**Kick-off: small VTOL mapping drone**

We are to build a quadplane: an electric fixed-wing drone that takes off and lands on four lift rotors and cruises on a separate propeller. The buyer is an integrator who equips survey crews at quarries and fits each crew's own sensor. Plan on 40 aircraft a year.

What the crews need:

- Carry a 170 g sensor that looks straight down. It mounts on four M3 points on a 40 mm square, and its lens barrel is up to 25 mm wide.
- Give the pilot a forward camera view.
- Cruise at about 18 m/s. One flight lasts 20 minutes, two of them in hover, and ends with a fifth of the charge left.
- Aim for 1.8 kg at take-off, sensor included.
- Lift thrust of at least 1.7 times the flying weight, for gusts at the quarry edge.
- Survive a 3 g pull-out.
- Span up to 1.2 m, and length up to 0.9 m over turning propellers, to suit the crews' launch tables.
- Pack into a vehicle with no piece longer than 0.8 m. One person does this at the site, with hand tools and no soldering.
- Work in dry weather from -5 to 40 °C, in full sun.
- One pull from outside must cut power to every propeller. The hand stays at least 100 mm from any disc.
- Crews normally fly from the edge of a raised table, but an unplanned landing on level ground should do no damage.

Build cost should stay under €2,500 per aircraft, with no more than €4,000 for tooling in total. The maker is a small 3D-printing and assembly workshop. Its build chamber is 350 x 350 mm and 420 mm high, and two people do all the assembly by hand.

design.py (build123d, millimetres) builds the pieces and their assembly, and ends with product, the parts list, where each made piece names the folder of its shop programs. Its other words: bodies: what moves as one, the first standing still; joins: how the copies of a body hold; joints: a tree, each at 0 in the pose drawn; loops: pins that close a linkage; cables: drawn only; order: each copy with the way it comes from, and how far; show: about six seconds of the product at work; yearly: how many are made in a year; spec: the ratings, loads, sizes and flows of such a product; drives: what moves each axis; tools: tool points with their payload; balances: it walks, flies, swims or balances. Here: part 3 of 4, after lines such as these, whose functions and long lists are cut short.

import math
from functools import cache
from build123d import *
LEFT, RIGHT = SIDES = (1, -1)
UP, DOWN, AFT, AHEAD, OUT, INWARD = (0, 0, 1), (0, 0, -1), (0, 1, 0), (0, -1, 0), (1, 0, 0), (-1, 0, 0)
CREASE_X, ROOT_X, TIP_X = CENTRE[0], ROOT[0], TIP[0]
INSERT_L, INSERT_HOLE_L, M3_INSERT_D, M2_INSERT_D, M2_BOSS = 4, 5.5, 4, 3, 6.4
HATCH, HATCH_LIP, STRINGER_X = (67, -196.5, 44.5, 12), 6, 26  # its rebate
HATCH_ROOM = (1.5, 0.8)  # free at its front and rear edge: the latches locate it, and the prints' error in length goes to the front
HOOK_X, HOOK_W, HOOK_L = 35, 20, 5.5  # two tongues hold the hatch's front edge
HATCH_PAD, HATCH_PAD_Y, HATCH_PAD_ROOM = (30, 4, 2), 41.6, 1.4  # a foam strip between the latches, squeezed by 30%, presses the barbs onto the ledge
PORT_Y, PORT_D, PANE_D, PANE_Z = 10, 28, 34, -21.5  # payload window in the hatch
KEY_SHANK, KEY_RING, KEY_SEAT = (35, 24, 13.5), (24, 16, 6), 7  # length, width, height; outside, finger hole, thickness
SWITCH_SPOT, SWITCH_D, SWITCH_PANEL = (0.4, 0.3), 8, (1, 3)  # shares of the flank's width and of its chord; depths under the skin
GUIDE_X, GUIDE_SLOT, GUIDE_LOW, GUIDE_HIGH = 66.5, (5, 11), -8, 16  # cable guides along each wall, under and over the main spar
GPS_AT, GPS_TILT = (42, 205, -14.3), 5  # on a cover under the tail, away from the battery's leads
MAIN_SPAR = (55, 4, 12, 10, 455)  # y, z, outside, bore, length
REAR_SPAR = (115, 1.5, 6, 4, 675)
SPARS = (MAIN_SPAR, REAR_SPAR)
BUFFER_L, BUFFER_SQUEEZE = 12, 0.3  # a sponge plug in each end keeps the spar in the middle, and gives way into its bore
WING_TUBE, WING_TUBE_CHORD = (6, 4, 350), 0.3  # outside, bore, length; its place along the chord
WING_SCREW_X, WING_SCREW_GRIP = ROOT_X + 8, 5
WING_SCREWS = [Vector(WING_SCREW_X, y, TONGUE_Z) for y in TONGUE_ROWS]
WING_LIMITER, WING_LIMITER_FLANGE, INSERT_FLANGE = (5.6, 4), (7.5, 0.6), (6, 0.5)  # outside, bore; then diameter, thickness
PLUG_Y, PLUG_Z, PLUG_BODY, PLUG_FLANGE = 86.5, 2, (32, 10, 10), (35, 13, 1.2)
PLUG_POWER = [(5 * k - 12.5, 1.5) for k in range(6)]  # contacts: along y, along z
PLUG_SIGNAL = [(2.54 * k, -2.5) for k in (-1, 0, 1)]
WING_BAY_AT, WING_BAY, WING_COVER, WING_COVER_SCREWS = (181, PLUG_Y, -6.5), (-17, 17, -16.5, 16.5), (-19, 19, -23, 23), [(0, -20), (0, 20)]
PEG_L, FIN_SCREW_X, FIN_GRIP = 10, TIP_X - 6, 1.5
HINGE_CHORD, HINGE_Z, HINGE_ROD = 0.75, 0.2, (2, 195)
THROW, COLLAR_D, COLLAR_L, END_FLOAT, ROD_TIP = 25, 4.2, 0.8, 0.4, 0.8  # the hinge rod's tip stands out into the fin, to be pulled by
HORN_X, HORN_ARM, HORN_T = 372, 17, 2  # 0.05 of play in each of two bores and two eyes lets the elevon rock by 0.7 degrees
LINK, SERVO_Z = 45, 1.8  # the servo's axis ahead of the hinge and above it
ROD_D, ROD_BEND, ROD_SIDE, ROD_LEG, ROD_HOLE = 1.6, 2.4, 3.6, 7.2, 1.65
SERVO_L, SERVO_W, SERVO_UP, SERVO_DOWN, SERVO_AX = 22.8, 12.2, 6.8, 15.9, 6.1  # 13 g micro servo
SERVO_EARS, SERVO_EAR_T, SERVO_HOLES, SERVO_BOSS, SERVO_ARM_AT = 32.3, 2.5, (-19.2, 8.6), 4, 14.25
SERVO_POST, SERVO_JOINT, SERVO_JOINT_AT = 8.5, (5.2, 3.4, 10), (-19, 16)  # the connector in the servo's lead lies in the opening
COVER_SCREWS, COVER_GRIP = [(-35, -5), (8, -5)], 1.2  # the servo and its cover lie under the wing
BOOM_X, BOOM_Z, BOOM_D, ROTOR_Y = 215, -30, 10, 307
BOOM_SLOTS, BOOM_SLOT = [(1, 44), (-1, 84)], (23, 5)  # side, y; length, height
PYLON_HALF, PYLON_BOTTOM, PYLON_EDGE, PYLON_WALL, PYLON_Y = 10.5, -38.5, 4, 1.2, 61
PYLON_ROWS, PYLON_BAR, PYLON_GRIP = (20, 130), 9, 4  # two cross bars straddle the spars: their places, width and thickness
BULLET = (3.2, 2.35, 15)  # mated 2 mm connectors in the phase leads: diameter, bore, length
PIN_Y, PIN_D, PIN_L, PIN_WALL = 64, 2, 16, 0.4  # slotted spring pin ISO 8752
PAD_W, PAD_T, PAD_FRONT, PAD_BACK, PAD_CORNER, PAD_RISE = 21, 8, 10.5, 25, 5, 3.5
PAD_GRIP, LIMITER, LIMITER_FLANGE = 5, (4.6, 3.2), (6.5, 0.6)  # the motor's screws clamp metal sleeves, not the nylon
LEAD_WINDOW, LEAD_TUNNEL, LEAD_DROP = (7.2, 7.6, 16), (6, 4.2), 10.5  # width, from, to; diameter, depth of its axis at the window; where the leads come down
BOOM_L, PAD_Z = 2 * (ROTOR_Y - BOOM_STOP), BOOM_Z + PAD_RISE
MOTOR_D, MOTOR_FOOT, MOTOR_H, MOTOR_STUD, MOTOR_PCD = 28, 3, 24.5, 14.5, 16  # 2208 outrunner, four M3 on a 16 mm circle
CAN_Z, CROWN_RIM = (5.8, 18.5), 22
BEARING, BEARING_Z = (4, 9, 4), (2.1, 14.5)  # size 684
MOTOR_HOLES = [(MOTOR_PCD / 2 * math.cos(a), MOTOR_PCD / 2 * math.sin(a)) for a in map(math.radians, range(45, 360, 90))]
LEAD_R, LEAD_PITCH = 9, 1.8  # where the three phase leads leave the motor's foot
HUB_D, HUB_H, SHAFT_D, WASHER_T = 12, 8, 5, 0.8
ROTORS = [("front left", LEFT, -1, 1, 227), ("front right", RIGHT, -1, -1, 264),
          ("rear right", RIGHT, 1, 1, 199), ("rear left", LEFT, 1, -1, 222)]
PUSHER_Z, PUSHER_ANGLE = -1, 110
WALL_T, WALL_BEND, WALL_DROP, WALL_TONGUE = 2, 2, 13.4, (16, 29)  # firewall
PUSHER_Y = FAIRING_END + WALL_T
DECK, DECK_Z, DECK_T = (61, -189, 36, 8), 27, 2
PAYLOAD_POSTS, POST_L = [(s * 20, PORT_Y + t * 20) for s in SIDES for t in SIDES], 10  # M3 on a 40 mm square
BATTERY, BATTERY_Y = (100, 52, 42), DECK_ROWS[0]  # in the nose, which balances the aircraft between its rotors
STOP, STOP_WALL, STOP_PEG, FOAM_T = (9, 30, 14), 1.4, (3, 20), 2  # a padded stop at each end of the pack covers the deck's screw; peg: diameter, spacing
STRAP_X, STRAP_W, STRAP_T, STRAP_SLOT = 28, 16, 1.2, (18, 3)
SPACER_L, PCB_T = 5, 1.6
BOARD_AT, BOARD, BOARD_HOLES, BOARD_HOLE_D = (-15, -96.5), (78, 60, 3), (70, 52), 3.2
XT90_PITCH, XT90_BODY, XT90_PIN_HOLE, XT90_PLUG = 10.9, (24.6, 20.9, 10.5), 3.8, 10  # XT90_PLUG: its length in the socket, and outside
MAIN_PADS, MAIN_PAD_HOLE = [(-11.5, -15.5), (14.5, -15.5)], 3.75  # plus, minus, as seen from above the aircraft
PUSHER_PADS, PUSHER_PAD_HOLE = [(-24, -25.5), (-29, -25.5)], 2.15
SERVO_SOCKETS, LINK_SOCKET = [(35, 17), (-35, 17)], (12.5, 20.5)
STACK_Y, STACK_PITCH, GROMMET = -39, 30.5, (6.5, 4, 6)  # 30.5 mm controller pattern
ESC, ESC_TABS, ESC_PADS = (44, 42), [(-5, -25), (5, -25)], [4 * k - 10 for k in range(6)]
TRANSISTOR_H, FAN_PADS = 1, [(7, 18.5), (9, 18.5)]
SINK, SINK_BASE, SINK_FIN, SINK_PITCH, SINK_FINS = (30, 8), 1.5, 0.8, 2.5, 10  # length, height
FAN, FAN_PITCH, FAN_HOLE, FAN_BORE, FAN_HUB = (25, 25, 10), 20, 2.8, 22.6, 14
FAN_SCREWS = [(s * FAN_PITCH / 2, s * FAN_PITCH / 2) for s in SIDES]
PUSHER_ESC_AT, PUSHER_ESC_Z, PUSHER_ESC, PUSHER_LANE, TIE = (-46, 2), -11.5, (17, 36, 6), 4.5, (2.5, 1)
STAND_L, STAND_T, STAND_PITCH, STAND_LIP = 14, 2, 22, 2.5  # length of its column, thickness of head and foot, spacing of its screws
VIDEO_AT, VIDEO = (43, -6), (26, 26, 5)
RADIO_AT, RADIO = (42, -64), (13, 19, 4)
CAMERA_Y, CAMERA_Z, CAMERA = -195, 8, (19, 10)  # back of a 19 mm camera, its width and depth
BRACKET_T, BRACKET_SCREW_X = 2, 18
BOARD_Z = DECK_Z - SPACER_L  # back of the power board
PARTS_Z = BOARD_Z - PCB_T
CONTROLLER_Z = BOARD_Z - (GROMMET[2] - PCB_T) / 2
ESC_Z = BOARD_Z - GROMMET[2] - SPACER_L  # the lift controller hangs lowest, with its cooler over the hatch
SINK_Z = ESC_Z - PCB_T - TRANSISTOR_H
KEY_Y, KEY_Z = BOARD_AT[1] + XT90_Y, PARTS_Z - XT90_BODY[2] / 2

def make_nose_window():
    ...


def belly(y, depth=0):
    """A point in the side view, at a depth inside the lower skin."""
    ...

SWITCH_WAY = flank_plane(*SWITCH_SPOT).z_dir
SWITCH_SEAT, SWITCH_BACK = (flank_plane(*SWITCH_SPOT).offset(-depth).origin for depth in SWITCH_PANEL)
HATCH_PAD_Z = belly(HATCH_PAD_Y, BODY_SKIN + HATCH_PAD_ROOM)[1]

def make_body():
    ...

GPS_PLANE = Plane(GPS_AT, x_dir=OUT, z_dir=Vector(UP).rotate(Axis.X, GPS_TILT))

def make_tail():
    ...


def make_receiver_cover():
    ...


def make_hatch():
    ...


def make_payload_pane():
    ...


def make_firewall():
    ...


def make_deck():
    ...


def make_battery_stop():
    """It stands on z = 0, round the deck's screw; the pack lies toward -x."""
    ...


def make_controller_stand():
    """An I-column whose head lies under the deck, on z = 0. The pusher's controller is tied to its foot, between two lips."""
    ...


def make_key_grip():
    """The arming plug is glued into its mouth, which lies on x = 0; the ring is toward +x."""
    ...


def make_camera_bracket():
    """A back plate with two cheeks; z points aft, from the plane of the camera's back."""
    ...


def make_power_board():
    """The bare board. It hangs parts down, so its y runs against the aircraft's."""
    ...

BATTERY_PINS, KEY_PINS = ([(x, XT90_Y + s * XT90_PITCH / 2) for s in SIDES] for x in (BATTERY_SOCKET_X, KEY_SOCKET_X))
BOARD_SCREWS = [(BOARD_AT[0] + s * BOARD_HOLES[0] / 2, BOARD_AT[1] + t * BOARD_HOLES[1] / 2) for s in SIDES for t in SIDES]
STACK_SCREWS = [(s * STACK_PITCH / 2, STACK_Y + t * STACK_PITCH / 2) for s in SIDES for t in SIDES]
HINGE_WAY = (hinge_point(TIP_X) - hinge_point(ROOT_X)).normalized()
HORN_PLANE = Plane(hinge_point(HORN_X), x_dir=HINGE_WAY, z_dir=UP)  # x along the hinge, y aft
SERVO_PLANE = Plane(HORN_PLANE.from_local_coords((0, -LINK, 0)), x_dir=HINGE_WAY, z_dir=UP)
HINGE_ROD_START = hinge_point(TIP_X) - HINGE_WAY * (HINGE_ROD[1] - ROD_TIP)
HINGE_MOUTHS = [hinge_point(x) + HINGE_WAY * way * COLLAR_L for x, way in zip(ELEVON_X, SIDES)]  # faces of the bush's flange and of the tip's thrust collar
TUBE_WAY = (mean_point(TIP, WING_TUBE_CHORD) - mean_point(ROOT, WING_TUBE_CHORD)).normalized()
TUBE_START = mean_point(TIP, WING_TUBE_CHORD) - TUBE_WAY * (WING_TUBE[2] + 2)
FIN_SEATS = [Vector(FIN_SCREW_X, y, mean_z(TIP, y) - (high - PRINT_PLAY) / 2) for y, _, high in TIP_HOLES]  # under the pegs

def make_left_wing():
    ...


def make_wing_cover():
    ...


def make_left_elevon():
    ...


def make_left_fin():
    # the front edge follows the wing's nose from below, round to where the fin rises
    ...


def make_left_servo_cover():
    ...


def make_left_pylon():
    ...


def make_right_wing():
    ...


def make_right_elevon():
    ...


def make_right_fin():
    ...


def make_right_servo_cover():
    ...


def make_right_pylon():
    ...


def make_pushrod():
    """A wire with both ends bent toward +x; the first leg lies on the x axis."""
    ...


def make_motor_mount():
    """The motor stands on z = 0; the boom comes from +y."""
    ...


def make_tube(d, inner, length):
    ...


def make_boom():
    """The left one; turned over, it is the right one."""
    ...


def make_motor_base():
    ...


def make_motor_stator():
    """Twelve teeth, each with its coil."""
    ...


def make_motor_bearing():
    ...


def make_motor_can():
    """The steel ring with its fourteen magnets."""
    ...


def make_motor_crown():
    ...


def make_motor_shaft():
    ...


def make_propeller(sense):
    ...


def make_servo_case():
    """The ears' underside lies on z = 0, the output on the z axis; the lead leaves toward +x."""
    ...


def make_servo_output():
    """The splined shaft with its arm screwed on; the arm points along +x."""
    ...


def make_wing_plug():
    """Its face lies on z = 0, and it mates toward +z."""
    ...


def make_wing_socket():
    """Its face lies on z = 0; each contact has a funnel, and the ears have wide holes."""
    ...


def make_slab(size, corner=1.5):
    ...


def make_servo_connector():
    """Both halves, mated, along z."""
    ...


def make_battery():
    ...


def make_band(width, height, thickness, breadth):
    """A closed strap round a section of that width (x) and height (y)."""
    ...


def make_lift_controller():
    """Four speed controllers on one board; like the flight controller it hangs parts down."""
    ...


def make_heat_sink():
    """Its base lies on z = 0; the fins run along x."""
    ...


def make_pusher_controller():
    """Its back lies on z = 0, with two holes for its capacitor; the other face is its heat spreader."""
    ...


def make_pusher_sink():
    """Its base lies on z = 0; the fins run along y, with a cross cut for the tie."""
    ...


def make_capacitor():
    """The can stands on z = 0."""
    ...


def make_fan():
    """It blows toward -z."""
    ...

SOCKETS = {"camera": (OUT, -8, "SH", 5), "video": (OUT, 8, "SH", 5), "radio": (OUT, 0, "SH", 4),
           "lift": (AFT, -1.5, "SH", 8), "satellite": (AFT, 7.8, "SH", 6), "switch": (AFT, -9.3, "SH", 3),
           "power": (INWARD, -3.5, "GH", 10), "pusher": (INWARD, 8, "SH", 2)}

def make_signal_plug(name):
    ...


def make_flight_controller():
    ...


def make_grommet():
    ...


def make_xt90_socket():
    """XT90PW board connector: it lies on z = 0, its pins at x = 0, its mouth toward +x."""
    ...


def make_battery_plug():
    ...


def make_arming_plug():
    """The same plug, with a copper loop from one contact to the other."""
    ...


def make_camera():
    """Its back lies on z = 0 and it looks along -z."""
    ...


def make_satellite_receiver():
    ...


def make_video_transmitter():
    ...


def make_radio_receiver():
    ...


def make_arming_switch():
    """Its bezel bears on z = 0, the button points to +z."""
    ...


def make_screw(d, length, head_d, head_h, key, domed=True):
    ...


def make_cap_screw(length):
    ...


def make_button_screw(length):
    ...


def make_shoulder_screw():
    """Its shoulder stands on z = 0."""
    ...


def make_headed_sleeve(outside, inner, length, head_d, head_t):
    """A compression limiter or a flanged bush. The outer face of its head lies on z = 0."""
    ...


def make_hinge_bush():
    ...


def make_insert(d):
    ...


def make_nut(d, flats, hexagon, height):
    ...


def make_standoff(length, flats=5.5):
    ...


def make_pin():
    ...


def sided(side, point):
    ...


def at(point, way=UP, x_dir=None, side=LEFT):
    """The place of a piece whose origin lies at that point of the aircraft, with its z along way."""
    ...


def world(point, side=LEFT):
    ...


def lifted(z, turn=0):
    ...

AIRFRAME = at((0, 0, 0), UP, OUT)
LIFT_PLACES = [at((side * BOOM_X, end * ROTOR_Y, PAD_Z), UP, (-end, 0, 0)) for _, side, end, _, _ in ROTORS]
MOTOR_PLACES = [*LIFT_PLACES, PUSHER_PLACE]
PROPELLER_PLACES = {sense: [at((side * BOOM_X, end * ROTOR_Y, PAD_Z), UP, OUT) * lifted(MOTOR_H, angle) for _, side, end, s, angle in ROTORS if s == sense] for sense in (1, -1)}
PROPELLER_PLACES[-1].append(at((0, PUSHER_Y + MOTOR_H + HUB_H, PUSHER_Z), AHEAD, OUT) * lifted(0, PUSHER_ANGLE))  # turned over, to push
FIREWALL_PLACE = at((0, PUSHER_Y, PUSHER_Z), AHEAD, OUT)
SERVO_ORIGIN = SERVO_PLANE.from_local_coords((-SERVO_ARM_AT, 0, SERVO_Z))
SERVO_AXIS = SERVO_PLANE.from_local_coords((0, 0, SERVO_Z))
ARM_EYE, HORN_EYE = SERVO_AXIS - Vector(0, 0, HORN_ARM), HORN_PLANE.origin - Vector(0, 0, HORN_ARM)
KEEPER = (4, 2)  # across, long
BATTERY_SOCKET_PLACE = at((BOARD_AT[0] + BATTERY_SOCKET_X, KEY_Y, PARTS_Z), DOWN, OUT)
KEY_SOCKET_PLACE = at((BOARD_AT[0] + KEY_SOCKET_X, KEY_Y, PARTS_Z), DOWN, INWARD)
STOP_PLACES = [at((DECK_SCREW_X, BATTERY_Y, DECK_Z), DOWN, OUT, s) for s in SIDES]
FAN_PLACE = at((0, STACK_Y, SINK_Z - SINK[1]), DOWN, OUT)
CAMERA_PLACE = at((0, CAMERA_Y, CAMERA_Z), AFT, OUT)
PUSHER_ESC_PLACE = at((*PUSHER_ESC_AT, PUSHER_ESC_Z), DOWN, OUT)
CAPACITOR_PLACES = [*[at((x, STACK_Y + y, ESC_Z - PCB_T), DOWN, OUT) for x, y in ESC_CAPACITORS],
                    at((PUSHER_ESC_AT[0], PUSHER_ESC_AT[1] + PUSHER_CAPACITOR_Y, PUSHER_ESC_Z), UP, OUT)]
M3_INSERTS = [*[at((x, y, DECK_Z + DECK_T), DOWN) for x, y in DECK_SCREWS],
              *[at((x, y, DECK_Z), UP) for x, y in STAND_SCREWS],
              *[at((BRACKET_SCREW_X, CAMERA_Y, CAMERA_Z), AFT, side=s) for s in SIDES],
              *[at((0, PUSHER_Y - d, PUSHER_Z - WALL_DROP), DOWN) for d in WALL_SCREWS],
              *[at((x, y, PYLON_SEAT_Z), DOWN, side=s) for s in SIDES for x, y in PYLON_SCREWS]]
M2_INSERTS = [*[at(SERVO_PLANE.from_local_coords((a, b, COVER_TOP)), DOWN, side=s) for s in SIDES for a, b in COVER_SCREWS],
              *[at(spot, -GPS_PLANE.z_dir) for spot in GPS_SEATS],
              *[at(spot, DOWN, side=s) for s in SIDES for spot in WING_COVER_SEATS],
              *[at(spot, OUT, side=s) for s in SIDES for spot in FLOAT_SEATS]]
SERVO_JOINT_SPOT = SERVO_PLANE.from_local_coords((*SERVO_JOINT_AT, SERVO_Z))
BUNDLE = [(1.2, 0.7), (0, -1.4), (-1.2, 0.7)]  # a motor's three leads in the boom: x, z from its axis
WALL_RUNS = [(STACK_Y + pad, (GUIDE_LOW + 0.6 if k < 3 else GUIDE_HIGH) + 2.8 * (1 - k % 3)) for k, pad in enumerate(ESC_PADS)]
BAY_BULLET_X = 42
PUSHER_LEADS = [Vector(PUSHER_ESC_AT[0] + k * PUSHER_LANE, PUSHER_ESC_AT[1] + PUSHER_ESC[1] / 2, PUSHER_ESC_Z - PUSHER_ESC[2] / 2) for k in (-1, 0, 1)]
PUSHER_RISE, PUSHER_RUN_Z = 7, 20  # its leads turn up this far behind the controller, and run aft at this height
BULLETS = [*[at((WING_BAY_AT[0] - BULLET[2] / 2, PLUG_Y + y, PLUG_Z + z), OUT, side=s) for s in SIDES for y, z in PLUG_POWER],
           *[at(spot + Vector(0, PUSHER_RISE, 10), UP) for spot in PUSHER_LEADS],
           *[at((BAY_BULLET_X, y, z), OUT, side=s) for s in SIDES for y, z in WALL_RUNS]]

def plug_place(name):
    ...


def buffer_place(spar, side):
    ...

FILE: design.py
def pushrod_place(side):
    legs, along = sided(side, HINGE_WAY), sided(side, HORN_EYE - ARM_EYE)
    return Location(Plane(world(ARM_EYE, side), x_dir=legs, z_dir=legs.cross(along)))


if __name__ == "__main__":
    base, stator, bearing = make_motor_base(), make_motor_stator(), make_motor_bearing()
    can, crown, shaft = make_motor_can(), make_motor_crown(), make_motor_shaft()
    anticlockwise, clockwise = make_propeller(1), make_propeller(-1)
    mount, boom, pin, pushrod = make_motor_mount(), make_boom(), make_pin(), make_pushrod()
    servo_case, servo_output = make_servo_case(), make_servo_output()
    wing_plug, wing_socket, wing_cover = make_wing_plug(), make_wing_socket(), make_wing_cover()
    main_buffer, rear_buffer = (make_tube(spar[3], 0, BUFFER_L) for spar in SPARS)
    wing_tube, hinge_rod = make_tube(*WING_TUBE), make_tube(HINGE_ROD[0], 0, HINGE_ROD[1])
    washer, keeper = make_tube(10, SHAFT_D + 0.2, WASHER_T), make_tube(KEEPER[0], ROD_D, KEEPER[1])
    grommet, signal_plug, xt90_socket = make_grommet(), make_signal_plug("camera"), make_xt90_socket()
    stop, foam = make_battery_stop(), make_slab((STOP[2], STOP[1], FOAM_T))
    limiter, wing_limiter = make_headed_sleeve(*LIMITER, PAD_GRIP, *LIMITER_FLANGE), make_headed_sleeve(*WING_LIMITER, WING_SCREW_GRIP, *WING_LIMITER_FLANGE)
    wing_insert = make_headed_sleeve(M3_INSERT_D, 3, INSERT_FLANGE[1] + INSERT_L, *INSERT_FLANGE)
    hinge_bush, capacitor, shoulder_screw = make_hinge_bush(), make_capacitor(), make_shoulder_screw()
    strap = make_band(BATTERY[1], BATTERY[2] + DECK_T, STRAP_T, STRAP_W)
    propeller_nut, lock_nut = make_nut(SHAFT_D, 8, 3.5, 5), make_nut(3, 5.5, 2.4, 4)
    m3_insert, m2_insert = make_insert(3), make_insert(2)
    standoff, post = make_standoff(SPACER_L), make_standoff(POST_L)
    bullet, servo_connector = make_tube(*BULLET), make_servo_connector()
    m3x5, m3x6, m3x8, m3x10, m3x14, m3x25 = map(make_button_screw, (5, 6, 8, 10, 14, 25))
    motor_screw, m2x5 = make_cap_screw(8), make_screw(2, 5, 4, 1.6, None)
    fin_screw, servo_screw, fan_screw = (make_screw(2.2, length, 4.2, 1.8, None) for length in (6.5, 9.5, 16))
    assembly = Compound(children=[
        AIRFRAME * make_body(),  # Body-1
        AIRFRAME * make_tail(),  # Tail-1
        AIRFRAME * make_hatch(),  # Hatch-1
        at((0, HATCH_PAD_Y, HATCH_PAD_Z), DOWN, OUT) * make_slab(HATCH_PAD, 0.5),  # Hatch pad-1
        AIRFRAME * make_receiver_cover(),  # Receiver cover-1
        AIRFRAME * make_nose_window(),  # Nose window-1
        at((0, PORT_Y, PANE_Z)) * make_payload_pane(),  # Payload pane-1
        AIRFRAME * make_left_wing(),  # Left wing-1
        AIRFRAME * make_right_wing(),  # Right wing-1
        AIRFRAME * make_left_fin(),  # Left fin-1
        AIRFRAME * make_right_fin(),  # Right fin-1
        AIRFRAME * make_left_elevon(),  # Left elevon-1
        AIRFRAME * make_right_elevon(),  # Right elevon-1
        AIRFRAME * make_left_servo_cover(),  # Left servo cover-1
        AIRFRAME * make_right_servo_cover(),  # Right servo cover-1
        *[at(WING_BAY_AT, UP, OUT, s) * wing_cover for s in SIDES],  # Wing cover
        AIRFRAME * make_left_pylon(),  # Left pylon-1
        AIRFRAME * make_right_pylon(),  # Right pylon-1
        at((-MAIN_SPAR[4] / 2, *MAIN_SPAR[:2]), OUT) * make_tube(*MAIN_SPAR[2:]),  # Main spar-1
        at((-REAR_SPAR[4] / 2, *REAR_SPAR[:2]), OUT) * make_tube(*REAR_SPAR[2:]),  # Rear spar-1
        *[buffer_place(MAIN_SPAR, s) * main_buffer for s in SIDES],  # Main spar buffer
        *[buffer_place(REAR_SPAR, s) * rear_buffer for s in SIDES],  # Rear spar buffer
        *[at(TUBE_START, TUBE_WAY, side=s) * wing_tube for s in SIDES],  # Wing tube
        *[at(HINGE_ROD_START, HINGE_WAY, side=s) * hinge_rod for s in SIDES],  # Hinge rod
        *[at(HINGE_MOUTHS[0], -HINGE_WAY, side=s) * hinge_bush for s in SIDES],  # Hinge bush
        *[at(SERVO_ORIGIN, HINGE_WAY, SERVO_PLANE.y_dir, s) * servo_case for s in SIDES],  # Servo case
        *[at(SERVO_ORIGIN, HINGE_WAY, DOWN, s) * servo_output for s in SIDES],  # Servo output
        *[pushrod_place(s) * pushrod for s in SIDES],  # Pushrod
        *[at(eye + HINGE_WAY * (HORN_T / 2 + 0.2), HINGE_WAY, side=s) * keeper for s in SIDES for eye in (ARM_EYE, HORN_EYE)],  # Pushrod keeper
        *[at((s * ROOT_X, PLUG_Y, PLUG_Z), (-s, 0, 0), (0, -s, 0)) * wing_plug for s in SIDES],  # Wing plug
        *[at((s * ROOT_X, PLUG_Y, PLUG_Z), (s, 0, 0), (0, s, 0)) * wing_socket for s in SIDES],  # Wing socket
        *[place * bullet for place in BULLETS],  # Phase connector
        *[at(SERVO_JOINT_SPOT, HINGE_WAY, SERVO_PLANE.y_dir, s) * servo_connector for s in SIDES],  # Servo connector
        *[at((BOOM_X, 0, BOOM_Z), (0, 0, s), OUT, s) * boom for s in SIDES],  # Boom
        *[at((BOOM_X - PIN_L / 2, PIN_Y, BOOM_Z), OUT, UP, s) * pin for s in SIDES],  # Boom pin
        *[place * mount for place in LIFT_PLACES],  # Motor mount
        *[place * Location((x, y, -PAD_GRIP)) * limiter for place in LIFT_PLACES for x, y in MOTOR_HOLES],  # Compression limiter
        FIREWALL_PLACE * make_firewall(),  # Firewall-1
        *[place * base for place in MOTOR_PLACES],  # Motor base
        *[place * stator for place in MOTOR_PLACES],  # Motor stator
        *[place * lifted(z) * bearing for place in MOTOR_PLACES for z in BEARING_Z],  # Motor bearing
        *[place * can for place in MOTOR_PLACES],  # Motor can
        *[place * crown for place in MOTOR_PLACES],  # Motor crown
        *[place * shaft for place in MOTOR_PLACES],  # Motor shaft
        *[place * anticlockwise for place in PROPELLER_PLACES[1]],  # Anticlockwise propeller
        *[place * clockwise for place in PROPELLER_PLACES[-1]],  # Clockwise propeller
        *[place * lifted(MOTOR_H + HUB_H) * washer for place in MOTOR_PLACES],  # Propeller washer
        *[place * lifted(MOTOR_H + HUB_H + WASHER_T) * propeller_nut for place in MOTOR_PLACES],  # Propeller nut
        at((0, 0, DECK_Z), UP, OUT) * make_deck(),  # Deck-1
        at((0, BATTERY_Y, DECK_Z), DOWN, OUT) * make_battery(),  # Battery-1
        *[at((s * STRAP_X, BATTERY_Y, DECK_Z - BATTERY[2]), OUT, AFT) * strap for s in SIDES],  # Battery strap
        *[place * stop for place in STOP_PLACES],  # Battery stop
        *[at((BATTERY[0] / 2, BATTERY_Y, DECK_Z - STOP[2] / 2), OUT, UP, s) * foam for s in SIDES],  # Battery pad
        BATTERY_SOCKET_PLACE * make_battery_plug(),  # Battery plug-1
        BATTERY_SOCKET_PLACE * xt90_socket,  # Battery socket-1
        KEY_SOCKET_PLACE * xt90_socket,  # Arming socket-1
        KEY_SOCKET_PLACE * make_arming_plug(),  # Arming plug-1
        KEY_SOCKET_PLACE * Location((XT90_BODY[0] + XT90_PLUG - KEY_SEAT, 0, XT90_BODY[2] / 2)) * make_key_grip(),  # Key grip-1
        at((*BOARD_AT, BOARD_Z), DOWN, OUT) * make_power_board(),  # Power board-1
        at((0, STACK_Y, ESC_Z), DOWN, OUT) * make_lift_controller(),  # Lift controller-1
        at((0, STACK_Y, SINK_Z), DOWN, OUT) * make_heat_sink(),  # Heat sink-1
        FAN_PLACE * make_fan(),  # Fan-1
        at((0, STACK_Y, CONTROLLER_Z), DOWN, OUT) * make_flight_controller(),  # Flight controller-1
        *[plug_place(name) * signal_plug for name in ("camera", "video")],  # Signal plug
        plug_place("radio") * make_signal_plug("radio"),  # Radio plug-1
        plug_place("lift") * make_signal_plug("lift"),  # Lift plug-1
        plug_place("satellite") * make_signal_plug("satellite"),  # Satellite plug-1
        plug_place("switch") * make_signal_plug("switch"),  # Switch plug-1
        plug_place("power") * make_signal_plug("power"),  # Power plug-1
        plug_place("pusher") * make_signal_plug("pusher"),  # Pusher plug-1
        at((*PUSHER_ESC_AT, DECK_Z), UP, OUT) * make_controller_stand(),  # Controller stand-1
        PUSHER_ESC_PLACE * make_pusher_controller(),  # Pusher controller-1
        PUSHER_ESC_PLACE * lifted(PUSHER_ESC[2]) * make_pusher_sink(),  # Pusher sink-1

        at((*PUSHER_ESC_AT, PUSHER_ESC_Z + STAND_T), AFT, OUT) * make_band(PUSHER_ESC[0], STAND_T + PUSHER_ESC[2] + SINK_BASE, TIE[1], TIE[0]),  # Cable tie-1
        *[place * capacitor for place in CAPACITOR_PLACES],  # Capacitor
        at((*VIDEO_AT, DECK_Z), DOWN, OUT) * make_video_transmitter(),  # Video transmitter-1
        at((*RADIO_AT, DECK_Z), DOWN, OUT) * make_radio_receiver(),  # Radio receiver-1
        at(GPS_AT, GPS_PLANE.z_dir, OUT) * make_satellite_receiver(),  # Satellite receiver-1
        CAMERA_PLACE * make_camera(),  # Camera-1
        CAMERA_PLACE * make_camera_bracket(),  # Camera bracket-1
        at(SWITCH_SEAT, SWITCH_WAY) * make_arming_switch(),  # Arming switch-1
        at(SWITCH_BACK, -SWITCH_WAY) * make_nut(SWITCH_D, 10, 2, 2),  # Switch nut-1
        *[at((x, y, z), DOWN) * standoff for z, holes in ((DECK_Z, BOARD_SCREWS + STACK_SCREWS), (ESC_Z + SPACER_L, STACK_SCREWS)) for x, y in holes],  # Standoff
        *[at((x, y, DECK_Z), DOWN) * post for x, y in PAYLOAD_POSTS],  # Payload post
        *[at((x, y, BOARD_Z), DOWN) * grommet for x, y in STACK_SCREWS],  # Grommet
        *[at((x, y, DECK_Z + DECK_T)) * m3x14 for x, y in BOARD_SCREWS],  # Board screw
        *[at((x, y, DECK_Z + DECK_T)) * m3x25 for x, y in STACK_SCREWS],  # Stack screw
        *[at((x, y, z), DOWN) * lock_nut for z, holes in ((PARTS_Z, BOARD_SCREWS), (ESC_Z - PCB_T, STACK_SCREWS)) for x, y in holes],  # Lock nut
        *[place * m3_insert for place in M3_INSERTS],  # M3 insert
        *[place * m2_insert for place in M2_INSERTS],  # M2 insert
        *[place * lifted(2 * DECK_T) * m3x8 for place in M3_INSERTS[:2]],  # Stop screw
        *[place * lifted(DECK_T) * m3x6 for place in M3_INSERTS[2:6]],  # Deck screw
        *[place * lifted(DECK_T) * m3x6 for place in M3_INSERTS[6:8]],  # Stand screw
        *[at(spot, UP, side=s) * wing_insert for s in SIDES for spot in WING_SCREWS],  # Wing insert
        *[at(spot, UP, side=s) * lifted(-WING_SCREW_GRIP) * wing_limiter for s in SIDES for spot in WING_SCREWS],  # Wing limiter
        *[at(spot, DOWN, side=s) * lifted(WING_SCREW_GRIP) * m3x10 for s in SIDES for spot in WING_SCREWS],  # Wing screw
        *[place * lifted(BRACKET_T) * m3x6 for place in M3_INSERTS[8:10]],  # Bracket screw
        *[place * lifted(WALL_T) * m3x6 for place in M3_INSERTS[10:12]],  # Firewall screw
        *[place * lifted(PYLON_GRIP) * m3x8 for place in M3_INSERTS[12:]],  # Pylon screw
        *[place * Location((x, y, -PAD_GRIP), (180, 0, 0)) * motor_screw for place in LIFT_PLACES for x, y in MOTOR_HOLES],  # Motor screw
        *[FIREWALL_PLACE * Location((x, y, WALL_T)) * m3x5 for x, y in MOTOR_HOLES],  # Pusher screw
        *[place * lifted(COVER_GRIP) * m2x5 for place in M2_INSERTS[:10]],  # Cover screw
        *[place * shoulder_screw for place in M2_INSERTS[10:]],  # Socket screw
        *[FAN_PLACE * Location((x, y, FAN[2])) * fan_screw for x, y in FAN_SCREWS],  # Fan screw
        *[at((CAMERA[0] / 2 + BRACKET_T, CAMERA_Y - CAMERA[1] / 2, CAMERA_Z), OUT, side=s) * m2x5 for s in SIDES],  # Camera screw
        *[at(SERVO_ORIGIN + SERVO_PLANE.y_dir * b + HINGE_WAY * SERVO_EAR_T, HINGE_WAY, side=s) * servo_screw for s in SIDES for b in SERVO_HOLES],  # Servo screw
        *[at(spot, DOWN, side=s) * lifted(FIN_GRIP) * fin_screw for s in SIDES for spot in FIN_SEATS],  # Fin screw
        *[at((x, y, DECK_Z + DECK_T)) * m3x6 for x, y in PAYLOAD_POSTS],  # Post screw
    ])


# ======================================================================== product

def named(piece, *numbers):
    return [f"{piece}-{n}" for n in numbers]


def made(name, material, finish):
    return {"folder": name.lower().replace(" ", "_"), "material": material, "finish": finish}


def bought(what, material, finish, grams, **more):
    return {"bought": what, "material": material, "finish": finish, "grams": grams, **more}


def thread(d, pitch, start, end, male=False):
    return {"male": male, "d": d, "pitch": pitch, "from": list(start), "to": list(end)}


CHARCOAL, CARBON, BLACK = "#3a3a3b plastic", "#303032 plastic", "#262627 plastic"
HANDS = {LEFT: "Left", RIGHT: "Right"}
MOTOR = "brushless outrunner motor 2208, 1300 KV, 14.8 V 25 A, shaft M5, leads cut to order"
SERVO = "wing servo 13 g with arm, metal gears, 5 V, 0.18 N m"
PLUGS = {name: f"{name.capitalize()} plug-1" for name in SOCKETS} | {"camera": "Signal plug-1", "video": "Signal plug-2"}
PAINTED = ["Body", "Tail", "Hatch", "Receiver cover", "Wing cover", "Motor mount",
           *[f"{hand} {piece}" for piece in ("wing", "fin", "elevon", "servo cover", "pylon") for hand in HANDS.values()]]
PIECES = {
    **{name: made(name, "PA12", "#3a3a3b paint") for name in PAINTED},  # matt charcoal
    **{name: made(name, "PA12", "grey plastic") for name in ("Camera bracket", "Battery stop", "Controller stand")},
    "Key grip": made("Key grip", "PA12", "red paint"),
    "Nose window": made("Nose window", "PC", "#6a6a6c plastic"),  # smoked
    "Payload pane": made("Payload pane", "acrylic", "clear"),
    "Firewall": made("Firewall", "aluminium 5052-H32", "black anodised"),
    "Deck": made("Deck", "plywood", "plywood"),
    "Pushrod": made("Pushrod", "stainless steel 304", "stainless steel"),
    "Power board": made("Power board", "FR4", "green"),
    "Boom": bought("roll-wrapped carbon tube 10 x 7 x 560, high modulus, 200 GPa lengthwise, cut and drilled to order", "carbon fibre", CARBON, 34),
    "Main spar": bought("carbon tube 12 x 10 x 455", "carbon fibre", CARBON, 25),
    "Rear spar": bought("carbon tube 6 x 4 x 675", "carbon fibre", CARBON, 17),
    "Main spar buffer": bought("sponge rubber cord 10 x 12, EPDM", "foam", "black foam", 0.2),
    "Rear spar buffer": bought("sponge rubber cord 4 x 12, EPDM", "foam", "black foam", 0.03),
    "Wing tube": bought("carbon tube 6 x 4 x 350", "carbon fibre", CARBON, 8.5),
    "Hinge rod": bought("carbon rod 2 x 195", "carbon fibre", CARBON, 1),
    "Hinge bush": bought("flanged plain bush 2 x 3.5 x 5, flange 5, bronze", "bronze", "bronze", 0.35),
    "Motor base": bought(MOTOR, "aluminium 7075", BLACK, 3.6, threads=[thread(3, 0.5, (x, y, 0), (x, y, MOTOR_FOOT)) for x, y in MOTOR_HOLES]),
    "Motor stator": bought(MOTOR, "copper on silicon steel", "copper", 15),
    "Motor bearing": bought(MOTOR, "bearing steel", "steel", 1),
    "Motor can": bought(MOTOR, "steel with neodymium magnets", "#353536 paint", 12),
    "Motor crown": bought(MOTOR, "aluminium 7075", "#d8423e paint", 3.4),
    "Motor shaft": bought(MOTOR, "hardened steel", "steel", 3, threads=[thread(SHAFT_D, 0.8, (0, 0, MOTOR_H + MOTOR_STUD), (0, 0, MOTOR_H), male=True)]),
    "Anticlockwise propeller": bought("propeller 7.6 x 3.7 inch, three blades, anticlockwise, bore 5", "glass-filled nylon", CHARCOAL, 8),
    "Clockwise propeller": bought("propeller 7.6 x 3.7 inch, three blades, clockwise, bore 5", "glass-filled nylon", CHARCOAL, 8),
    "Propeller washer": bought("propeller washer 5.2 x 10 x 0.8", "aluminium", "#d8423e paint", 0.1),
    "Propeller nut": bought("propeller lock nut M5, low, with nylon ring", "aluminium", BLACK, 0.5, threads=[thread(SHAFT_D, 0.8, (0, 0, 0), (0, 0, 5))]),
    "Servo case": bought(SERVO, "glass-filled nylon", BLACK, 12.7),
    "Servo output": bought(SERVO, "brass with a nylon arm", BLACK, 1.1),
    "Pushrod keeper": bought("crimp stop for 1.6 mm wire", "aluminium", "aluminium", 0.06),
    "Wing plug": bought("wing connector plug, 6 poles 30 A and 3 signal poles", "nylon with gold-plated contacts", "#c9a227 plastic", 5),
    "Wing socket": bought("wing connector socket, float mounted, 6 poles 30 A and 3 signal poles", "nylon with gold-plated contacts", "#c9a227 plastic", 5),
    "Battery": bought("lithium polymer pack 4S 14.8 V 5000 mAh 50C, short format 100 x 52 x 42, with balance lead", "lithium cells in shrink film", "#2a4f9e plastic", 485),
    "Battery strap": bought("hook-and-loop battery strap 16 x 250", "webbing", "black fabric", 3, flexible=True),
    "Battery pad": bought("self-adhesive foam pad 30 x 14 x 2", "foam", "black foam", 0.1),
    "Hatch pad": bought("self-adhesive foam strip 30 x 4 x 2", "foam", "black foam", 0.03),
    "Battery plug": bought("XT90 plug, 90 A", "nylon with gold-plated contacts", "yellow plastic", 8),
    **{name: bought("XT90PW board connector, 90 A", "nylon with gold-plated contacts", "yellow plastic", 9) for name in ("Battery socket", "Arming socket")},
    "Arming plug": bought("XT90-S anti-spark loop key, 90 A", "nylon with gold-plated contacts", "yellow plastic", 10),
    "Lift controller": bought("four-in-one brushless speed controller 4 x 35 A, 14.8 V, rated for 3 to 6 cells, with 5 V fan outlet, 30.5 mm pattern", "FR4", "#1d2b4a plastic", 14),
    "Heat sink": bought("finned heat sink 30 x 23 x 8 for a 25 mm fan", "aluminium", "black anodised", 7.5),
    "Fan": bought("axial fan 25 x 25 x 10, 5 V 0.6 W, 4 m3/h", "glass-filled PBT", BLACK, 8),
    "Flight controller": bought("flight controller with gyroscopes, accelerometers and barometer, 5 V, 8 outputs, 30.5 mm pattern", "FR4", "#1d2b4a plastic", 9),
    **{PLUGS[name].split("-")[0]: bought(f"plug JST {kind}, {poles} poles, 1 A", "nylon", "white plastic", 0.1) for name, (_, _, kind, poles) in SOCKETS.items()},
    "Pusher controller": bought("brushless speed controller 35 A, 14.8 V, rated for 3 to 6 cells, with bare heat spreader", "FR4 and aluminium", "red plastic", 9),
    "Pusher sink": bought("finned heat sink 36 x 17 x 12, cross-cut", "aluminium", "black anodised", 7.6),
    "Capacitor": bought("electrolytic capacitor 470 uF 35 V, low ESR, 10 x 16, radial", "aluminium in a sleeve", BLACK, 1.9),
    "Cable tie": bought("cable tie 2.5 x 100, nylon", "nylon", BLACK, 0.2, flexible=True),
    "Video transmitter": bought("video transmitter 5.8 GHz 200 mW, 5 V, with aerial", "FR4 and aluminium", "aluminium", 8),
    "Radio receiver": bought("radio receiver 2.4 GHz, 5 V, with ceramic aerial", "FR4", "green plastic", 2),
    "Satellite receiver": bought("satellite receiver with compass, 25 x 25, 5 V", "FR4 and ceramic", "#c8b89a plastic", 12),
    "Camera": bought("flight camera 19 x 19, 5 V", "ABS and glass", BLACK, 7,
                     threads=[thread(2, 0.4, (s * CAMERA[0] / 2, 0, -CAMERA[1] / 2), (s * (CAMERA[0] / 2 - 4), 0, -CAMERA[1] / 2)) for s in SIDES]),
    "Arming switch": bought("arming push button 8 mm with lamp, 5 V", "aluminium", "red plastic", 2.5, threads=[thread(SWITCH_D, 0.75, (0, 0, -8), (0, 0, 0), male=True)]),
    "Switch nut": bought("panel nut M8 x 0.75", "brass", "nickel", 0.6, threads=[thread(SWITCH_D, 0.75, (0, 0, 0), (0, 0, 2))]),
    "Phase connector": bought("bullet connector 2 mm, 25 A, mated pair in shrink sleeve", "gold-plated brass", BLACK, 0.5),
    "Servo connector": bought("wire-to-wire connector, 3 poles, 1.25 mm, 1 A, mated pair", "nylon", "white plastic", 0.2),
    "Standoff": bought("hexagon standoff M3 x 5, female-female, 5.5 across flats, brass", "brass", "brass", 0.88, threads=[thread(3, 0.5, (0, 0, 0), (0, 0, SPACER_L))]),
    "Payload post": bought("hexagon standoff M3 x 10, female-female, 5.5 across flats, aluminium", "aluminium", "aluminium", 0.5, threads=[thread(3, 0.5, (0, 0, 0), (0, 0, POST_L))]),
    "Compression limiter": bought("headed compression limiter M3 x 5, knurled, outside 4.6, aluminium", "aluminium", "aluminium", 0.15),
    "Wing limiter": bought("headed compression limiter M3 x 5, bore 4, knurled, outside 5.6, aluminium", "aluminium", "aluminium", 0.2),
    "Wing insert": bought("knurled heat-set insert M3 x 4.5 with a flange of 6, brass", "brass", "brass", 0.28, threads=[thread(3, 0.5, (0, 0, 0), (0, 0, INSERT_FLANGE[1] + INSERT_L))]),
    "Wing screw": bought("button head screw ISO 7380 M3 x 10, with nylon locking patch DIN 267-28", "alloy steel", "blackened steel", 0.75,
                         threads=[thread(3, 0.5, (0, 0, -10), (0, 0, 0), male=True)]),
    "Socket screw": bought("shoulder screw 3 x 2, M2, stainless", "stainless steel", "stainless steel", 0.5, threads=[thread(2, 0.4, (0, 0, -3.8), (0, 0, 0), male=True)]),
    "Grommet": bought("controller grommet M3 x 6, silicone", "silicone", "blue rubber", 0.15),
    "Boom pin": bought("slotted spring pin ISO 8752 2 x 16, heavy duty, 2.82 kN", "spring steel", "oiled spring steel", 0.24, flexible=True),
    "Lock nut": {"bought": "ISO10511 M3"},
    "M3 insert": {"bought": "INSERT M3x4"},
    "M2 insert": {"bought": "INSERT M2x4"},
    "Motor screw": {"bought": "ISO4762 M3x8"},
    "Fin screw": {"bought": "TAPPING 2.2x6.5"},
    "Servo screw": {"bought": "TAPPING 2.2x9.5"},
    "Fan screw": {"bought": "TAPPING 2.2x16"},
    **{f"{use} screw": {"bought": f"ISO7380 M3x{length}"} for use, length in
       dict(Pusher=5, Deck=6, Bracket=6, Firewall=6, Post=6, Stand=6, Stop=8, Pylon=8, Board=14, Stack=25).items()},
    **{f"{use} screw": {"bought": "ISO7045 M2x5"} for use in ("Cover", "Camera")},
}

ROTOR_NAMES = [f"{name} rotor" for name, *_ in ROTORS] + ["pusher"]
PROPELLERS = ["Anticlockwise propeller-1", "Clockwise propeller-1", "Anticlockwise propeller-2", "Clockwise propeller-2", "Clockwise propeller-3"]
BODIES = {"airframe": ["Body-1"]}
JOINTS, LOOPS, DRIVES = [], [], []
# Every screw in a metal thread that has no lock nut or locking patch goes in with threadlocker, which is not listed as a join
JOINS = [["Tail-1", "Body-1", "glue"], ["Nose window-1", "Body-1", "glue"], ["Payload pane-1", "Hatch-1", "glue"],
         ["Hatch-1", "Body-1", "snap"], ["Hatch pad-1", "Body-1", "glue"], ["Battery socket-1", "Power board-1", "solder"], ["Arming socket-1", "Power board-1", "solder"],
         ["Key grip-1", "Arming plug-1", "glue"],
         ["Heat sink-1", "Lift controller-1", "glue"], ["Pusher sink-1", "Pusher controller-1", "glue"],  # with a heat-conducting adhesive
         *[[capacitor, "Lift controller-1", "solder"] for capacitor in named("Capacitor", 1, 2)], ["Capacitor-3", "Pusher controller-1", "solder"],
         *[[f"Battery pad-{n}", f"Battery stop-{n}", "glue"] for n in (1, 2)],
         *[[f"{spar} buffer-{n}", f"{spar}-1", "glue"] for spar in ("Main spar", "Rear spar") for n in (1, 2)],  # at their inner ends only
         # these three stick on foam tape, and can be peeled off
         ["Satellite receiver-1", "Receiver cover-1", "glue"], ["Video transmitter-1", "Deck-1", "glue"], ["Radio receiver-1", "Deck-1", "glue"],
         ["Cable tie-1", "Pusher controller-1", "tie"], ["Cable tie-1", "Controller stand-1", "tie"],
         ["Battery strap-1", "Battery-1", "tie"], ["Battery strap-2", "Battery-1", "tie"],
         # plugs hold by their sprung contacts, and are pulled by hand
         ["Battery plug-1", "Battery socket-1", "press"], ["Arming plug-1", "Arming socket-1", "press"],
         *[[plug, "Flight controller-1", "press"] for plug in PLUGS.values()],
         *[[f"Compression limiter-{n + 1}", f"Motor mount-{n // 4 + 1}", "press"] for n in range(16)],
         # all inserts, here and in the wings, are knurled and melted in
         *[[insert, "Body-1", "press"] for insert in named("M3 insert", *range(1, 7), 9, 10) + named("M2 insert", 11, 12, 13, 14) + named("Wing insert", 1, 2, 3, 4)],
         *[[insert, "Controller stand-1", "press"] for insert in named("M3 insert", 7, 8)],
         *[[insert, "Tail-1", "press"] for insert in named("M3 insert", 11, 12) + named("M2 insert", 5, 6)]]


def wing_inserts(n):
    return named("M3 insert", *range(9 + 4 * n, 13 + 4 * n)) + named("M2 insert", 2 * n - 1, 2 * n, 2 * n + 5, 2 * n + 6)


# 1300 KV gives 0.00735 N m an ampere: 17 A for good, 25 A for 10 s. A rotor hovers at 10,000 rpm and 0.08 N m,
# and on a full battery reaches 15,000 rpm.
for n, (name, place, propeller) in enumerate(zip(ROTOR_NAMES, MOTOR_PLACES, PROPELLERS), 1):
    BODIES[name] = [propeller, *[f"{piece}-{n}" for piece in ("Motor can", "Motor crown", "Motor shaft", "Propeller washer", "Propeller nut")]]
    JOINTS.append({"name": name, "type": "hinge", "on": "airframe", "moves": name, "at": list(place.position), "axis": AFT if name == "pusher" else UP})
    DRIVES.append({"joint": name, "by": [f"Motor stator-{n}", f"Motor can-{n}"], "rated": 0.12, "peak": 0.18, "speed": 90000})

# The servo's arm and the horn are equally long, so the elevon turns as the servo does
for n, side in enumerate(SIDES, 1):
    hand, axis = HANDS[side], list(sided(side, HINGE_WAY) * side)
    elevon, arm, link = (f"{hand.lower()} {part}" for part in ("elevon", "servo", "pushrod"))
    BODIES |= {elevon: [f"{hand} elevon-1"], arm: [f"Servo output-{n}"], link: [f"Pushrod-{n}", *named("Pushrod keeper", 2 * n - 1, 2 * n)]}
    JOINTS += [{"name": elevon, "type": "hinge", "on": "airframe", "moves": elevon, "at": world(HORN_PLANE.origin, side), "axis": axis, "range": [-THROW, THROW]},
               {"name": arm, "type": "hinge", "on": "airframe", "moves": arm, "at": world(SERVO_AXIS, side), "axis": axis},
               {"name": link, "type": "hinge", "on": arm, "moves": link, "at": world(ARM_EYE, side), "axis": axis}]
    LOOPS.append({"between": [link, elevon], "at": world(HORN_EYE, side), "axis": axis})
    DRIVES.append({"joint": elevon, "by": [f"Servo case-{n}", f"Servo output-{n}"], "rated": 0.06, "peak": 0.18, "speed": 600})
    wing = f"{hand} wing-1"
    JOINS += [*[[part, wing, "glue"] for part in (f"Wing tube-{n}", f"Wing plug-{n}", f"Hinge bush-{n}")],
              [f"Boom-{n}", f"{hand} pylon-1", "glue"], [f"Boom pin-{n}", f"{hand} pylon-1", "press"],
              *[[insert, wing, "press"] for insert in wing_inserts(n) + named("Wing limiter", 2 * n - 1, 2 * n)],
              *[[keeper, f"Pushrod-{n}", "crimp"] for keeper in named("Pushrod keeper", 2 * n - 1, 2 * n)],
              *[[mount, f"Boom-{n}", "glue"] for mount in named("Motor mount", n, 5 - n)]]


def put(copies, way, travel):
    return {"put": [copies] if isinstance(copies, str) else copies, "from": list(Vector(way)), "travel": travel}


def put_by(copies, *moves):
    return {"put": [copies] if isinstance(copies, str) else copies, "path": [list(Vector(move)) for move in moves]}


def first(copies):
    return {"put": [copies] if isinstance(copies, str) else copies}


def group(name, *steps):
    return {"group": name, "steps": list(steps)}


def motor(n):
    return [*[f"Motor {part}-{n}" for part in ("base", "stator", "can", "crown", "shaft")], *named("Motor bearing", 2 * n - 1, 2 * n)]


def run_of(piece, count, n, after=0):
    """The nth lot of so many copies."""
    return named(piece, *range(after + count * (n - 1) + 1, after + count * n + 1))


def wing_steps(n, side):
    """A servo on its cover, a boom on its pylon, and with these one wing, are each built aside."""
    hand, pair, mounts = HANDS[side], (2 * n - 1, 2 * n), (n, 5 - n)
    outward, hinge = sided(side, OUT), sided(side, HINGE_WAY)
    return [
        group(f"{hand} servo", first(f"{hand} servo cover-1"), put([f"Servo case-{n}", f"Servo output-{n}"], UP, 25), put(named("Servo screw", *pair), hinge, 40)),
        *[group(f"mount {k}", first(f"Motor mount-{k}"), put(run_of("Compression limiter", 4, k), DOWN, 15)) for k in mounts],
        group(f"{hand} boom", first(f"{hand} pylon-1"), put(f"Boom-{n}", AHEAD, 450), put(f"Boom pin-{n}", outward, 30),
              put(f"@mount {n}", AHEAD, 35), put(f"@mount {5 - n}", AFT, 35),  # and into the jig, until the glue has cured
              *[step for k in mounts for step in (put(motor(k), UP, 15), put(run_of("Motor screw", 4, k), DOWN, 20))]),
        group(f"{hand} wing", first(f"{hand} wing-1"), put(wing_inserts(n) + named("Wing limiter", *pair), DOWN, 15),
              put(f"Wing tube-{n}", sided(side, TUBE_WAY), 370), put(f"Wing plug-{n}", -outward, 20),
              put_by(f"Hinge bush-{n}", hinge * 8, (0, 12, 0), (0, 0, -15)),
              put_by(f"{hand} elevon-1", sided(side, HORN_PLANE.y_dir) * 1.8, (0, 1.5, -20)), put(f"Hinge rod-{n}", hinge, 210),
              put(f"{hand} fin-1", outward, 15), put(named("Fin screw", *pair), DOWN, 15),
              put(f"Servo connector-{n}", DOWN, 20), put(f"@{hand} servo", DOWN, 30), put(named("Cover screw", *pair), DOWN, 15),
              put_by(f"Pushrod-{n}", hinge * -8, (0, 0, -15)), put_by(named("Pushrod keeper", *pair), hinge * 5, (0, 0, -15)),
              put(f"@{hand} boom", DOWN, 45), put(run_of("Pylon screw", 4, n), DOWN, 40),
              put(run_of("Phase connector", 6, n), DOWN, 20), put(f"Wing cover-{n}", DOWN, 15), put(run_of("Cover screw", 2, n, 6), DOWN, 15)),
        put(f"@{hand} wing", outward, 215), put(named("Wing screw", *pair), DOWN, 20)]


# Every lead is soldered on the bench and ends in a connector. A draw wire pulls a lift motor's leads through mount and boom, one after the other.
# The spars are loose: the stops in the wings keep them. Pylon and mounts are clocked by their flat seats, in the boom's jig.
ORDER = [
    first("Body-1"),
    put(named("M3 insert", *range(1, 7)) + named("Wing insert", 1, 2, 3, 4), DOWN, 60),
    put_by(named("M3 insert", 9, 10), (0, 25, 0), (0, 0, -50)),
    put("Nose window-1", (0, -0.77, 0.64), 15), put("Hatch pad-1", DOWN, 15),
    *[step for n, way in ((1, OUT), (2, INWARD)) for step in
      (put(run_of("M2 insert", 2, n, 10), way, 30), put(f"Wing socket-{n}", way, 30), put(run_of("Socket screw", 2, n), way, 30))],
    put("Arming switch-1", SWITCH_WAY, 20), put_by("Switch nut-1", SWITCH_WAY * -11, (55, 0, 0), (0, 0, -60)),
    group("camera", first("Camera bracket-1"), put("Camera-1", AHEAD, 20), put("Camera screw-1", OUT, 20), put("Camera screw-2", INWARD, 20)),
    put_by("@camera", (0, 35, 0), (0, 0, -50)), put_by(named("Bracket screw", 1, 2), (0, 25, 0), (0, 0, -50)),
    group("power board", first("Power board-1"), put(["Battery socket-1", "Arming socket-1"], DOWN, 10)),
    group("flight controller", first("Flight controller-1"), put(named("Grommet", 1, 2, 3, 4), DOWN, 12),
          *[put(plug, SOCKETS[name][0], 10) for name, plug in PLUGS.items()]),
    group("lift controller", first("Lift controller-1"), put(named("Capacitor", 1, 2), DOWN, 10)),
    group("pusher controller", first("Pusher controller-1"), put("Capacitor-3", UP, 10), put("Pusher sink-1", DOWN, 10)),
    group("stand", first("Controller stand-1"), put(named("M3 insert", 7, 8), UP, 15), put("@pusher controller", DOWN, 25), {"put": ["Cable tie-1"], "in_place": "tied"}),
    group("deck", first("Deck-1"), put(named("Board screw", 1, 2, 3, 4) + named("Stack screw", 1, 2, 3, 4) + named("Post screw", 1, 2, 3, 4), UP, 30),
          put(named("Standoff", *range(1, 9)) + named("Payload post", 1, 2, 3, 4), DOWN, 30), put("@power board", DOWN, 30), put(named("Lock nut", 1, 2, 3, 4), DOWN, 30),
          put("@flight controller", DOWN, 30), put(named("Standoff", 9, 10, 11, 12), DOWN, 30), put("@lift controller", DOWN, 30), put(named("Lock nut", 5, 6, 7, 8), DOWN, 30),
          put("Heat sink-1", DOWN, 20), put("Fan-1", DOWN, 20), put(named("Fan screw", 1, 2), DOWN, 25),
          put(["Video transmitter-1", "Radio receiver-1"], DOWN, 30), put("@stand", DOWN, 30), put(named("Stand screw", 1, 2), UP, 15)),
    put("@deck", DOWN, 65), put(named("Deck screw", 1, 2, 3, 4), DOWN, 60),
    *[step for n, way in ((1, INWARD), (2, OUT)) for step in
      (group(f"stop {n}", first(f"Battery stop-{n}"), put(f"Battery pad-{n}", way, 10)), put(f"@stop {n}", DOWN, 60), put(f"Stop screw-{n}", DOWN, 60))],
    put(named("Phase connector", 13, 14, 15), DOWN, 50), put(run_of("Phase connector", 12, 1, 15), DOWN, 50),
    group("pusher", first("Firewall-1"), put(motor(5), AFT, 15), put(named("Pusher screw", 1, 2, 3, 4), AHEAD, 40)),
    group("receiver", first("Receiver cover-1"), put("Satellite receiver-1", GPS_PLANE.z_dir, 15)),
    group("tail", first("Tail-1"), put(named("M3 insert", 11, 12), DOWN, 15), put(named("M2 insert", 5, 6), -GPS_PLANE.z_dir, 15),
          put("@receiver", -GPS_PLANE.z_dir, 20), put(named("Cover screw", 5, 6), -GPS_PLANE.z_dir, 15),
          put("@pusher", AFT, 40), put(named("Firewall screw", 1, 2), DOWN, 15)),
    put("@tail", AFT, 20),
    *[group(spar, first(f"{spar}-1"), put(f"{spar} buffer-1", OUT, 15), put(f"{spar} buffer-2", INWARD, 15)) for spar in ("Main spar", "Rear spar")],
    put("@Main spar", OUT, 400), put("@Rear spar", OUT, 500),
    *wing_steps(1, LEFT), *wing_steps(2, RIGHT),
    put("Battery-1", DOWN, 60), {"put": named("Battery strap", 1, 2), "in_place": "threaded"},  # they hang open in the deck from the start
    put_by("Battery plug-1", (XT90_PLUG + 1, 0, 0), (0, 0, -50)),
    group("hatch", first("Hatch-1"), put("Payload pane-1", UP, 15)),
    # the hatch's tongues are hooked in, and it swings shut about its front edge
    put_by("@hatch", (0, HOOK_L + 1, -1), (0, 0, -30)) | {"turn": {"at": world((0, *belly(HATCH[1] + HATCH_ROOM[0]))), "axis": OUT, "angle": -6}},
    put(PROPELLERS[:4], UP, 25), put(named("Propeller washer", 1, 2, 3, 4), UP, 15), put(named("Propeller nut", 1, 2, 3, 4), UP, 15),
    put(PROPELLERS[4], AFT, 25), put("Propeller washer-5", AFT, 15), put("Propeller nut-5", AFT, 15),
    # the drives are dead until the key goes in, with the aircraft standing on its pad
    group("arming key", first("Key grip-1"), put("Arming plug-1", OUT, 25)), put("@arming key", INWARD, 75),
]


def lead(d, colour, *corners, side=LEFT):
    """A cable along a row of corners, each rounded to a little over three diameters."""
    corners = [Vector(c) for c in corners]
    ways = [(b - a).normalized() for a, b in zip(corners, corners[1:])]
    marks = [(corners[0], ways[0])]
    for corner, before, after in zip(corners[1:], ways, ways[1:]):
        back = 3.2 * d * math.tan(math.radians(before.get_angle(after)) / 2)
        marks += [(corner - before * back, before), (corner + after * back, after)]
    marks.append((corners[-1], ways[-1]))
    marks = [m for m, last in zip(marks, [None, *marks]) if not last or (m[0] - last[0]).length > 0.2]
    return {"d": d, "finish": f"{colour} rubber", "through": [["airframe", world(p, side), list(sided(side, way))] for p, way in marks]}


def beside(corners, distance):
    """The same way, shifted to its left as seen from above."""
    corners = [Vector(c) for c in corners]
    steps = [Vector(a.Y - b.Y, b.X - a.X) for a, b in zip(corners, corners[1:])]
    shifted = []
    for k, corner in enumerate(corners):
        before, after = ([s.normalized() for s in some if s.length > 0.01] for some in (steps[:k], steps[k:]))
        before, after = (before or after)[-1 if before else 0], (after or before)[0 if after else -1]
        shifted.append(corner + (before + after) * distance / (1 + before.dot(after)))
    return shifted


AWG12, AWG16, AWG18, AWG20, AWG26, SIGNAL = 4, 2.8, 2.3, 1.6, 1, 1.2  # silicone wires; thickness of the flat signal leads
ESC_PARTS_Z = ESC_Z - PCB_T


def on_board(spot, z=PARTS_Z):
    return Vector(BOARD_AT[0] + spot[0], BOARD_AT[1] + spot[1], z)


def phase_cables(side):
    """The six phases of one side: each motor's own leads, unbroken through boom and pylon to the wing's bay, on to its plug, and again from the wing's socket to the lift controller."""
    wing_x, body_x, cables = ROOT_X + PLUG_BODY[2], ROOT_X - PLUG_BODY[2], []
    lane, pad_z = (BOOM_D / 2 + PYLON_HALF - PYLON_WALL) / 2, ESC_PARTS_Z - 0.3 - AWG18 / 2  # lane: between boom and cheek
    for k, ((along, high), (pad_y, run_z)) in enumerate(zip(PLUG_POWER, WALL_RUNS)):
        y, z, end, rank = PLUG_Y + along, PLUG_Z + high, (1 if k < 3 else -1), k % 3  # the first three come from the rear motor
        slot_side, slot_y = BOOM_SLOTS[k < 3]
        dx, dz = BUNDLE[rank]
        x, low, cheek = BOOM_X + dx, BOOM_Z + dz, BOOM_X + slot_side * lane
        winding, drop_y = (BOOM_X + (1 - rank) * AWG18, end * (ROTOR_Y - LEAD_R), PAD_Z + CAN_Z[0] + 0.5), end * (ROTOR_Y - LEAD_DROP - dz)
        out_y = y if k < 3 else slot_y + 5 * rank
        climb = [] if k < 3 else [(cheek, out_y + 9, -13 - 4 * rank), (cheek, y, -13 - 4 * rank)]
        cables.append(lead(AWG18, "black", winding, (x, drop_y, low + PAD_RISE - LEAD_TUNNEL[1]), (x, end * BOOM_L / 2, low), (x, out_y + end * 11, BOOM_Z + dz / 2),
                           (cheek, out_y, BOOM_Z - 0.6), *climb, (cheek, y, z), (wing_x, y, z), side=side))
        cables.append(lead(AWG18, "black", (body_x, y, z), (body_x - 10, y, z), (95, y, run_z), (GUIDE_X, y, run_z), (GUIDE_X, pad_y, run_z),
                           (BAY_BULLET_X - 5, pad_y, run_z), (ESC[0] / 2 + 4.5, pad_y, pad_z), (ESC[0] / 2 - 2.5, pad_y, pad_z), side=side))
    return cables


def servo_cables(side):
    """The servo's three cores in one wing, with a loop that lets the cover come away, and the same again from the wing's socket to the power board."""
    wing_x, body_x, cables = ROOT_X + PLUG_BODY[2], ROOT_X - PLUG_BODY[2], []
    signal_z, exit_a, low = PLUG_Z + PLUG_SIGNAL[0][1], -SERVO_ARM_AT - SERVO_DOWN + 3, GUIDE_LOW - 4.6
    joint_b = SERVO_JOINT_AT[1]
    loop = [(exit_a, SERVO_AX), (exit_a, joint_b), (6, joint_b), (6, joint_b + 10), (-34, joint_b + 10)]
    mouth = sided(side, on_board(SERVO_SOCKETS[side == RIGHT], PARTS_Z - 4))
    in_wing = [*[SERVO_PLANE.from_local_coords((a, b, SERVO_Z)) for a, b in loop], (344.5, 140, 2.5), (344.5, 99, 2.5),
               (270, 100.5, 2.5), (235, 104, 2.5), (208, 104, 2.5), (wing_x + 44, 104, signal_z), (wing_x + 16, PLUG_Y, signal_z), (wing_x + 11, PLUG_Y, signal_z)]
    in_body = [mouth, (mouth.X, mouth.Y, low), (GUIDE_X, mouth.Y, low), (GUIDE_X, PLUG_Y, low), (100, PLUG_Y, low), (body_x - 16, PLUG_Y, signal_z)]
    for k, colour in zip((-1, 0, 1), ("orange", "red", "brown")):
        y = PLUG_Y + PLUG_SIGNAL[k + 1][0]
        cables.append(lead(AWG26, colour, *beside(in_wing, -k * AWG26), (wing_x + 4, y, signal_z), (wing_x, y, signal_z), side=side))
        cables.append(lead(AWG26, colour, *beside(in_body, k * AWG26), (body_x - 6, y, signal_z), (body_x, y, signal_z), side=side))
    return cables

def power_cables():
    """Battery to power board, power board to both speed controllers, lift controller to its fan, and the pusher's phases."""
    cables, main_z, branch_z = [], ESC_PARTS_Z - 13.4, PARTS_Z - XT90_BODY[2] - 4
    pusher_x, pusher_z, half = PUSHER_ESC_AT[0], PUSHER_LEADS[0].Z, PUSHER_ESC[1] / 2
    for pole, colour, pin, main, tab, pad, fan in zip((1, -1), ("red", "black"), BATTERY_PINS, MAIN_PADS, ESC_TABS, PUSHER_PADS, FAN_PADS):
        plug, x, z = on_board(pin, KEY_Z) + Vector(XT90_BODY[0] + XT90_PLUG, 0, 0), BATTERY[0] / 2 + 13.4, 4 - 6 * pole
        cables.append(lead(AWG12, colour, (BATTERY[0] / 2, BATTERY_Y, z), (x, BATTERY_Y, z), (x, plug.Y, KEY_Z), plug))
        cables.append(lead(AWG12, colour, on_board(main), on_board(main, main_z), (tab[0], STACK_Y + tab[1], main_z), (tab[0], STACK_Y + tab[1], ESC_PARTS_Z)))
        x = pusher_x + 3 * pole
        cables.append(lead(AWG16, colour, on_board(pad), on_board(pad, branch_z), (on_board(pad).X, -92, branch_z), (x, -58, pusher_z), (x, PUSHER_ESC_AT[1] - half, pusher_z)))
        x, y, z = fan[0], STACK_Y + fan[1], SINK_Z - SINK[1] - 1
        cables.append(lead(AWG26, colour, (x, STACK_Y + FAN[1] / 2, z), (x, y, z), (x, y, ESC_PARTS_Z - 0.3)))
    for k, spot in enumerate(PUSHER_LEADS, -1):
        x, y, z = spot.X, spot.Y + PUSHER_RISE, PUSHER_Z + k * LEAD_PITCH
        cables.append(lead(AWG20, "black", spot, (x, y, pusher_z), (x, y, PUSHER_RUN_Z), (x, 70, PUSHER_RUN_Z), (x, 125, 6), (x, 215, z),
                           (-LEAD_R, 262, z), (-LEAD_R, PUSHER_Y + CAN_Z[0] + 0.5, z)))
    return cables
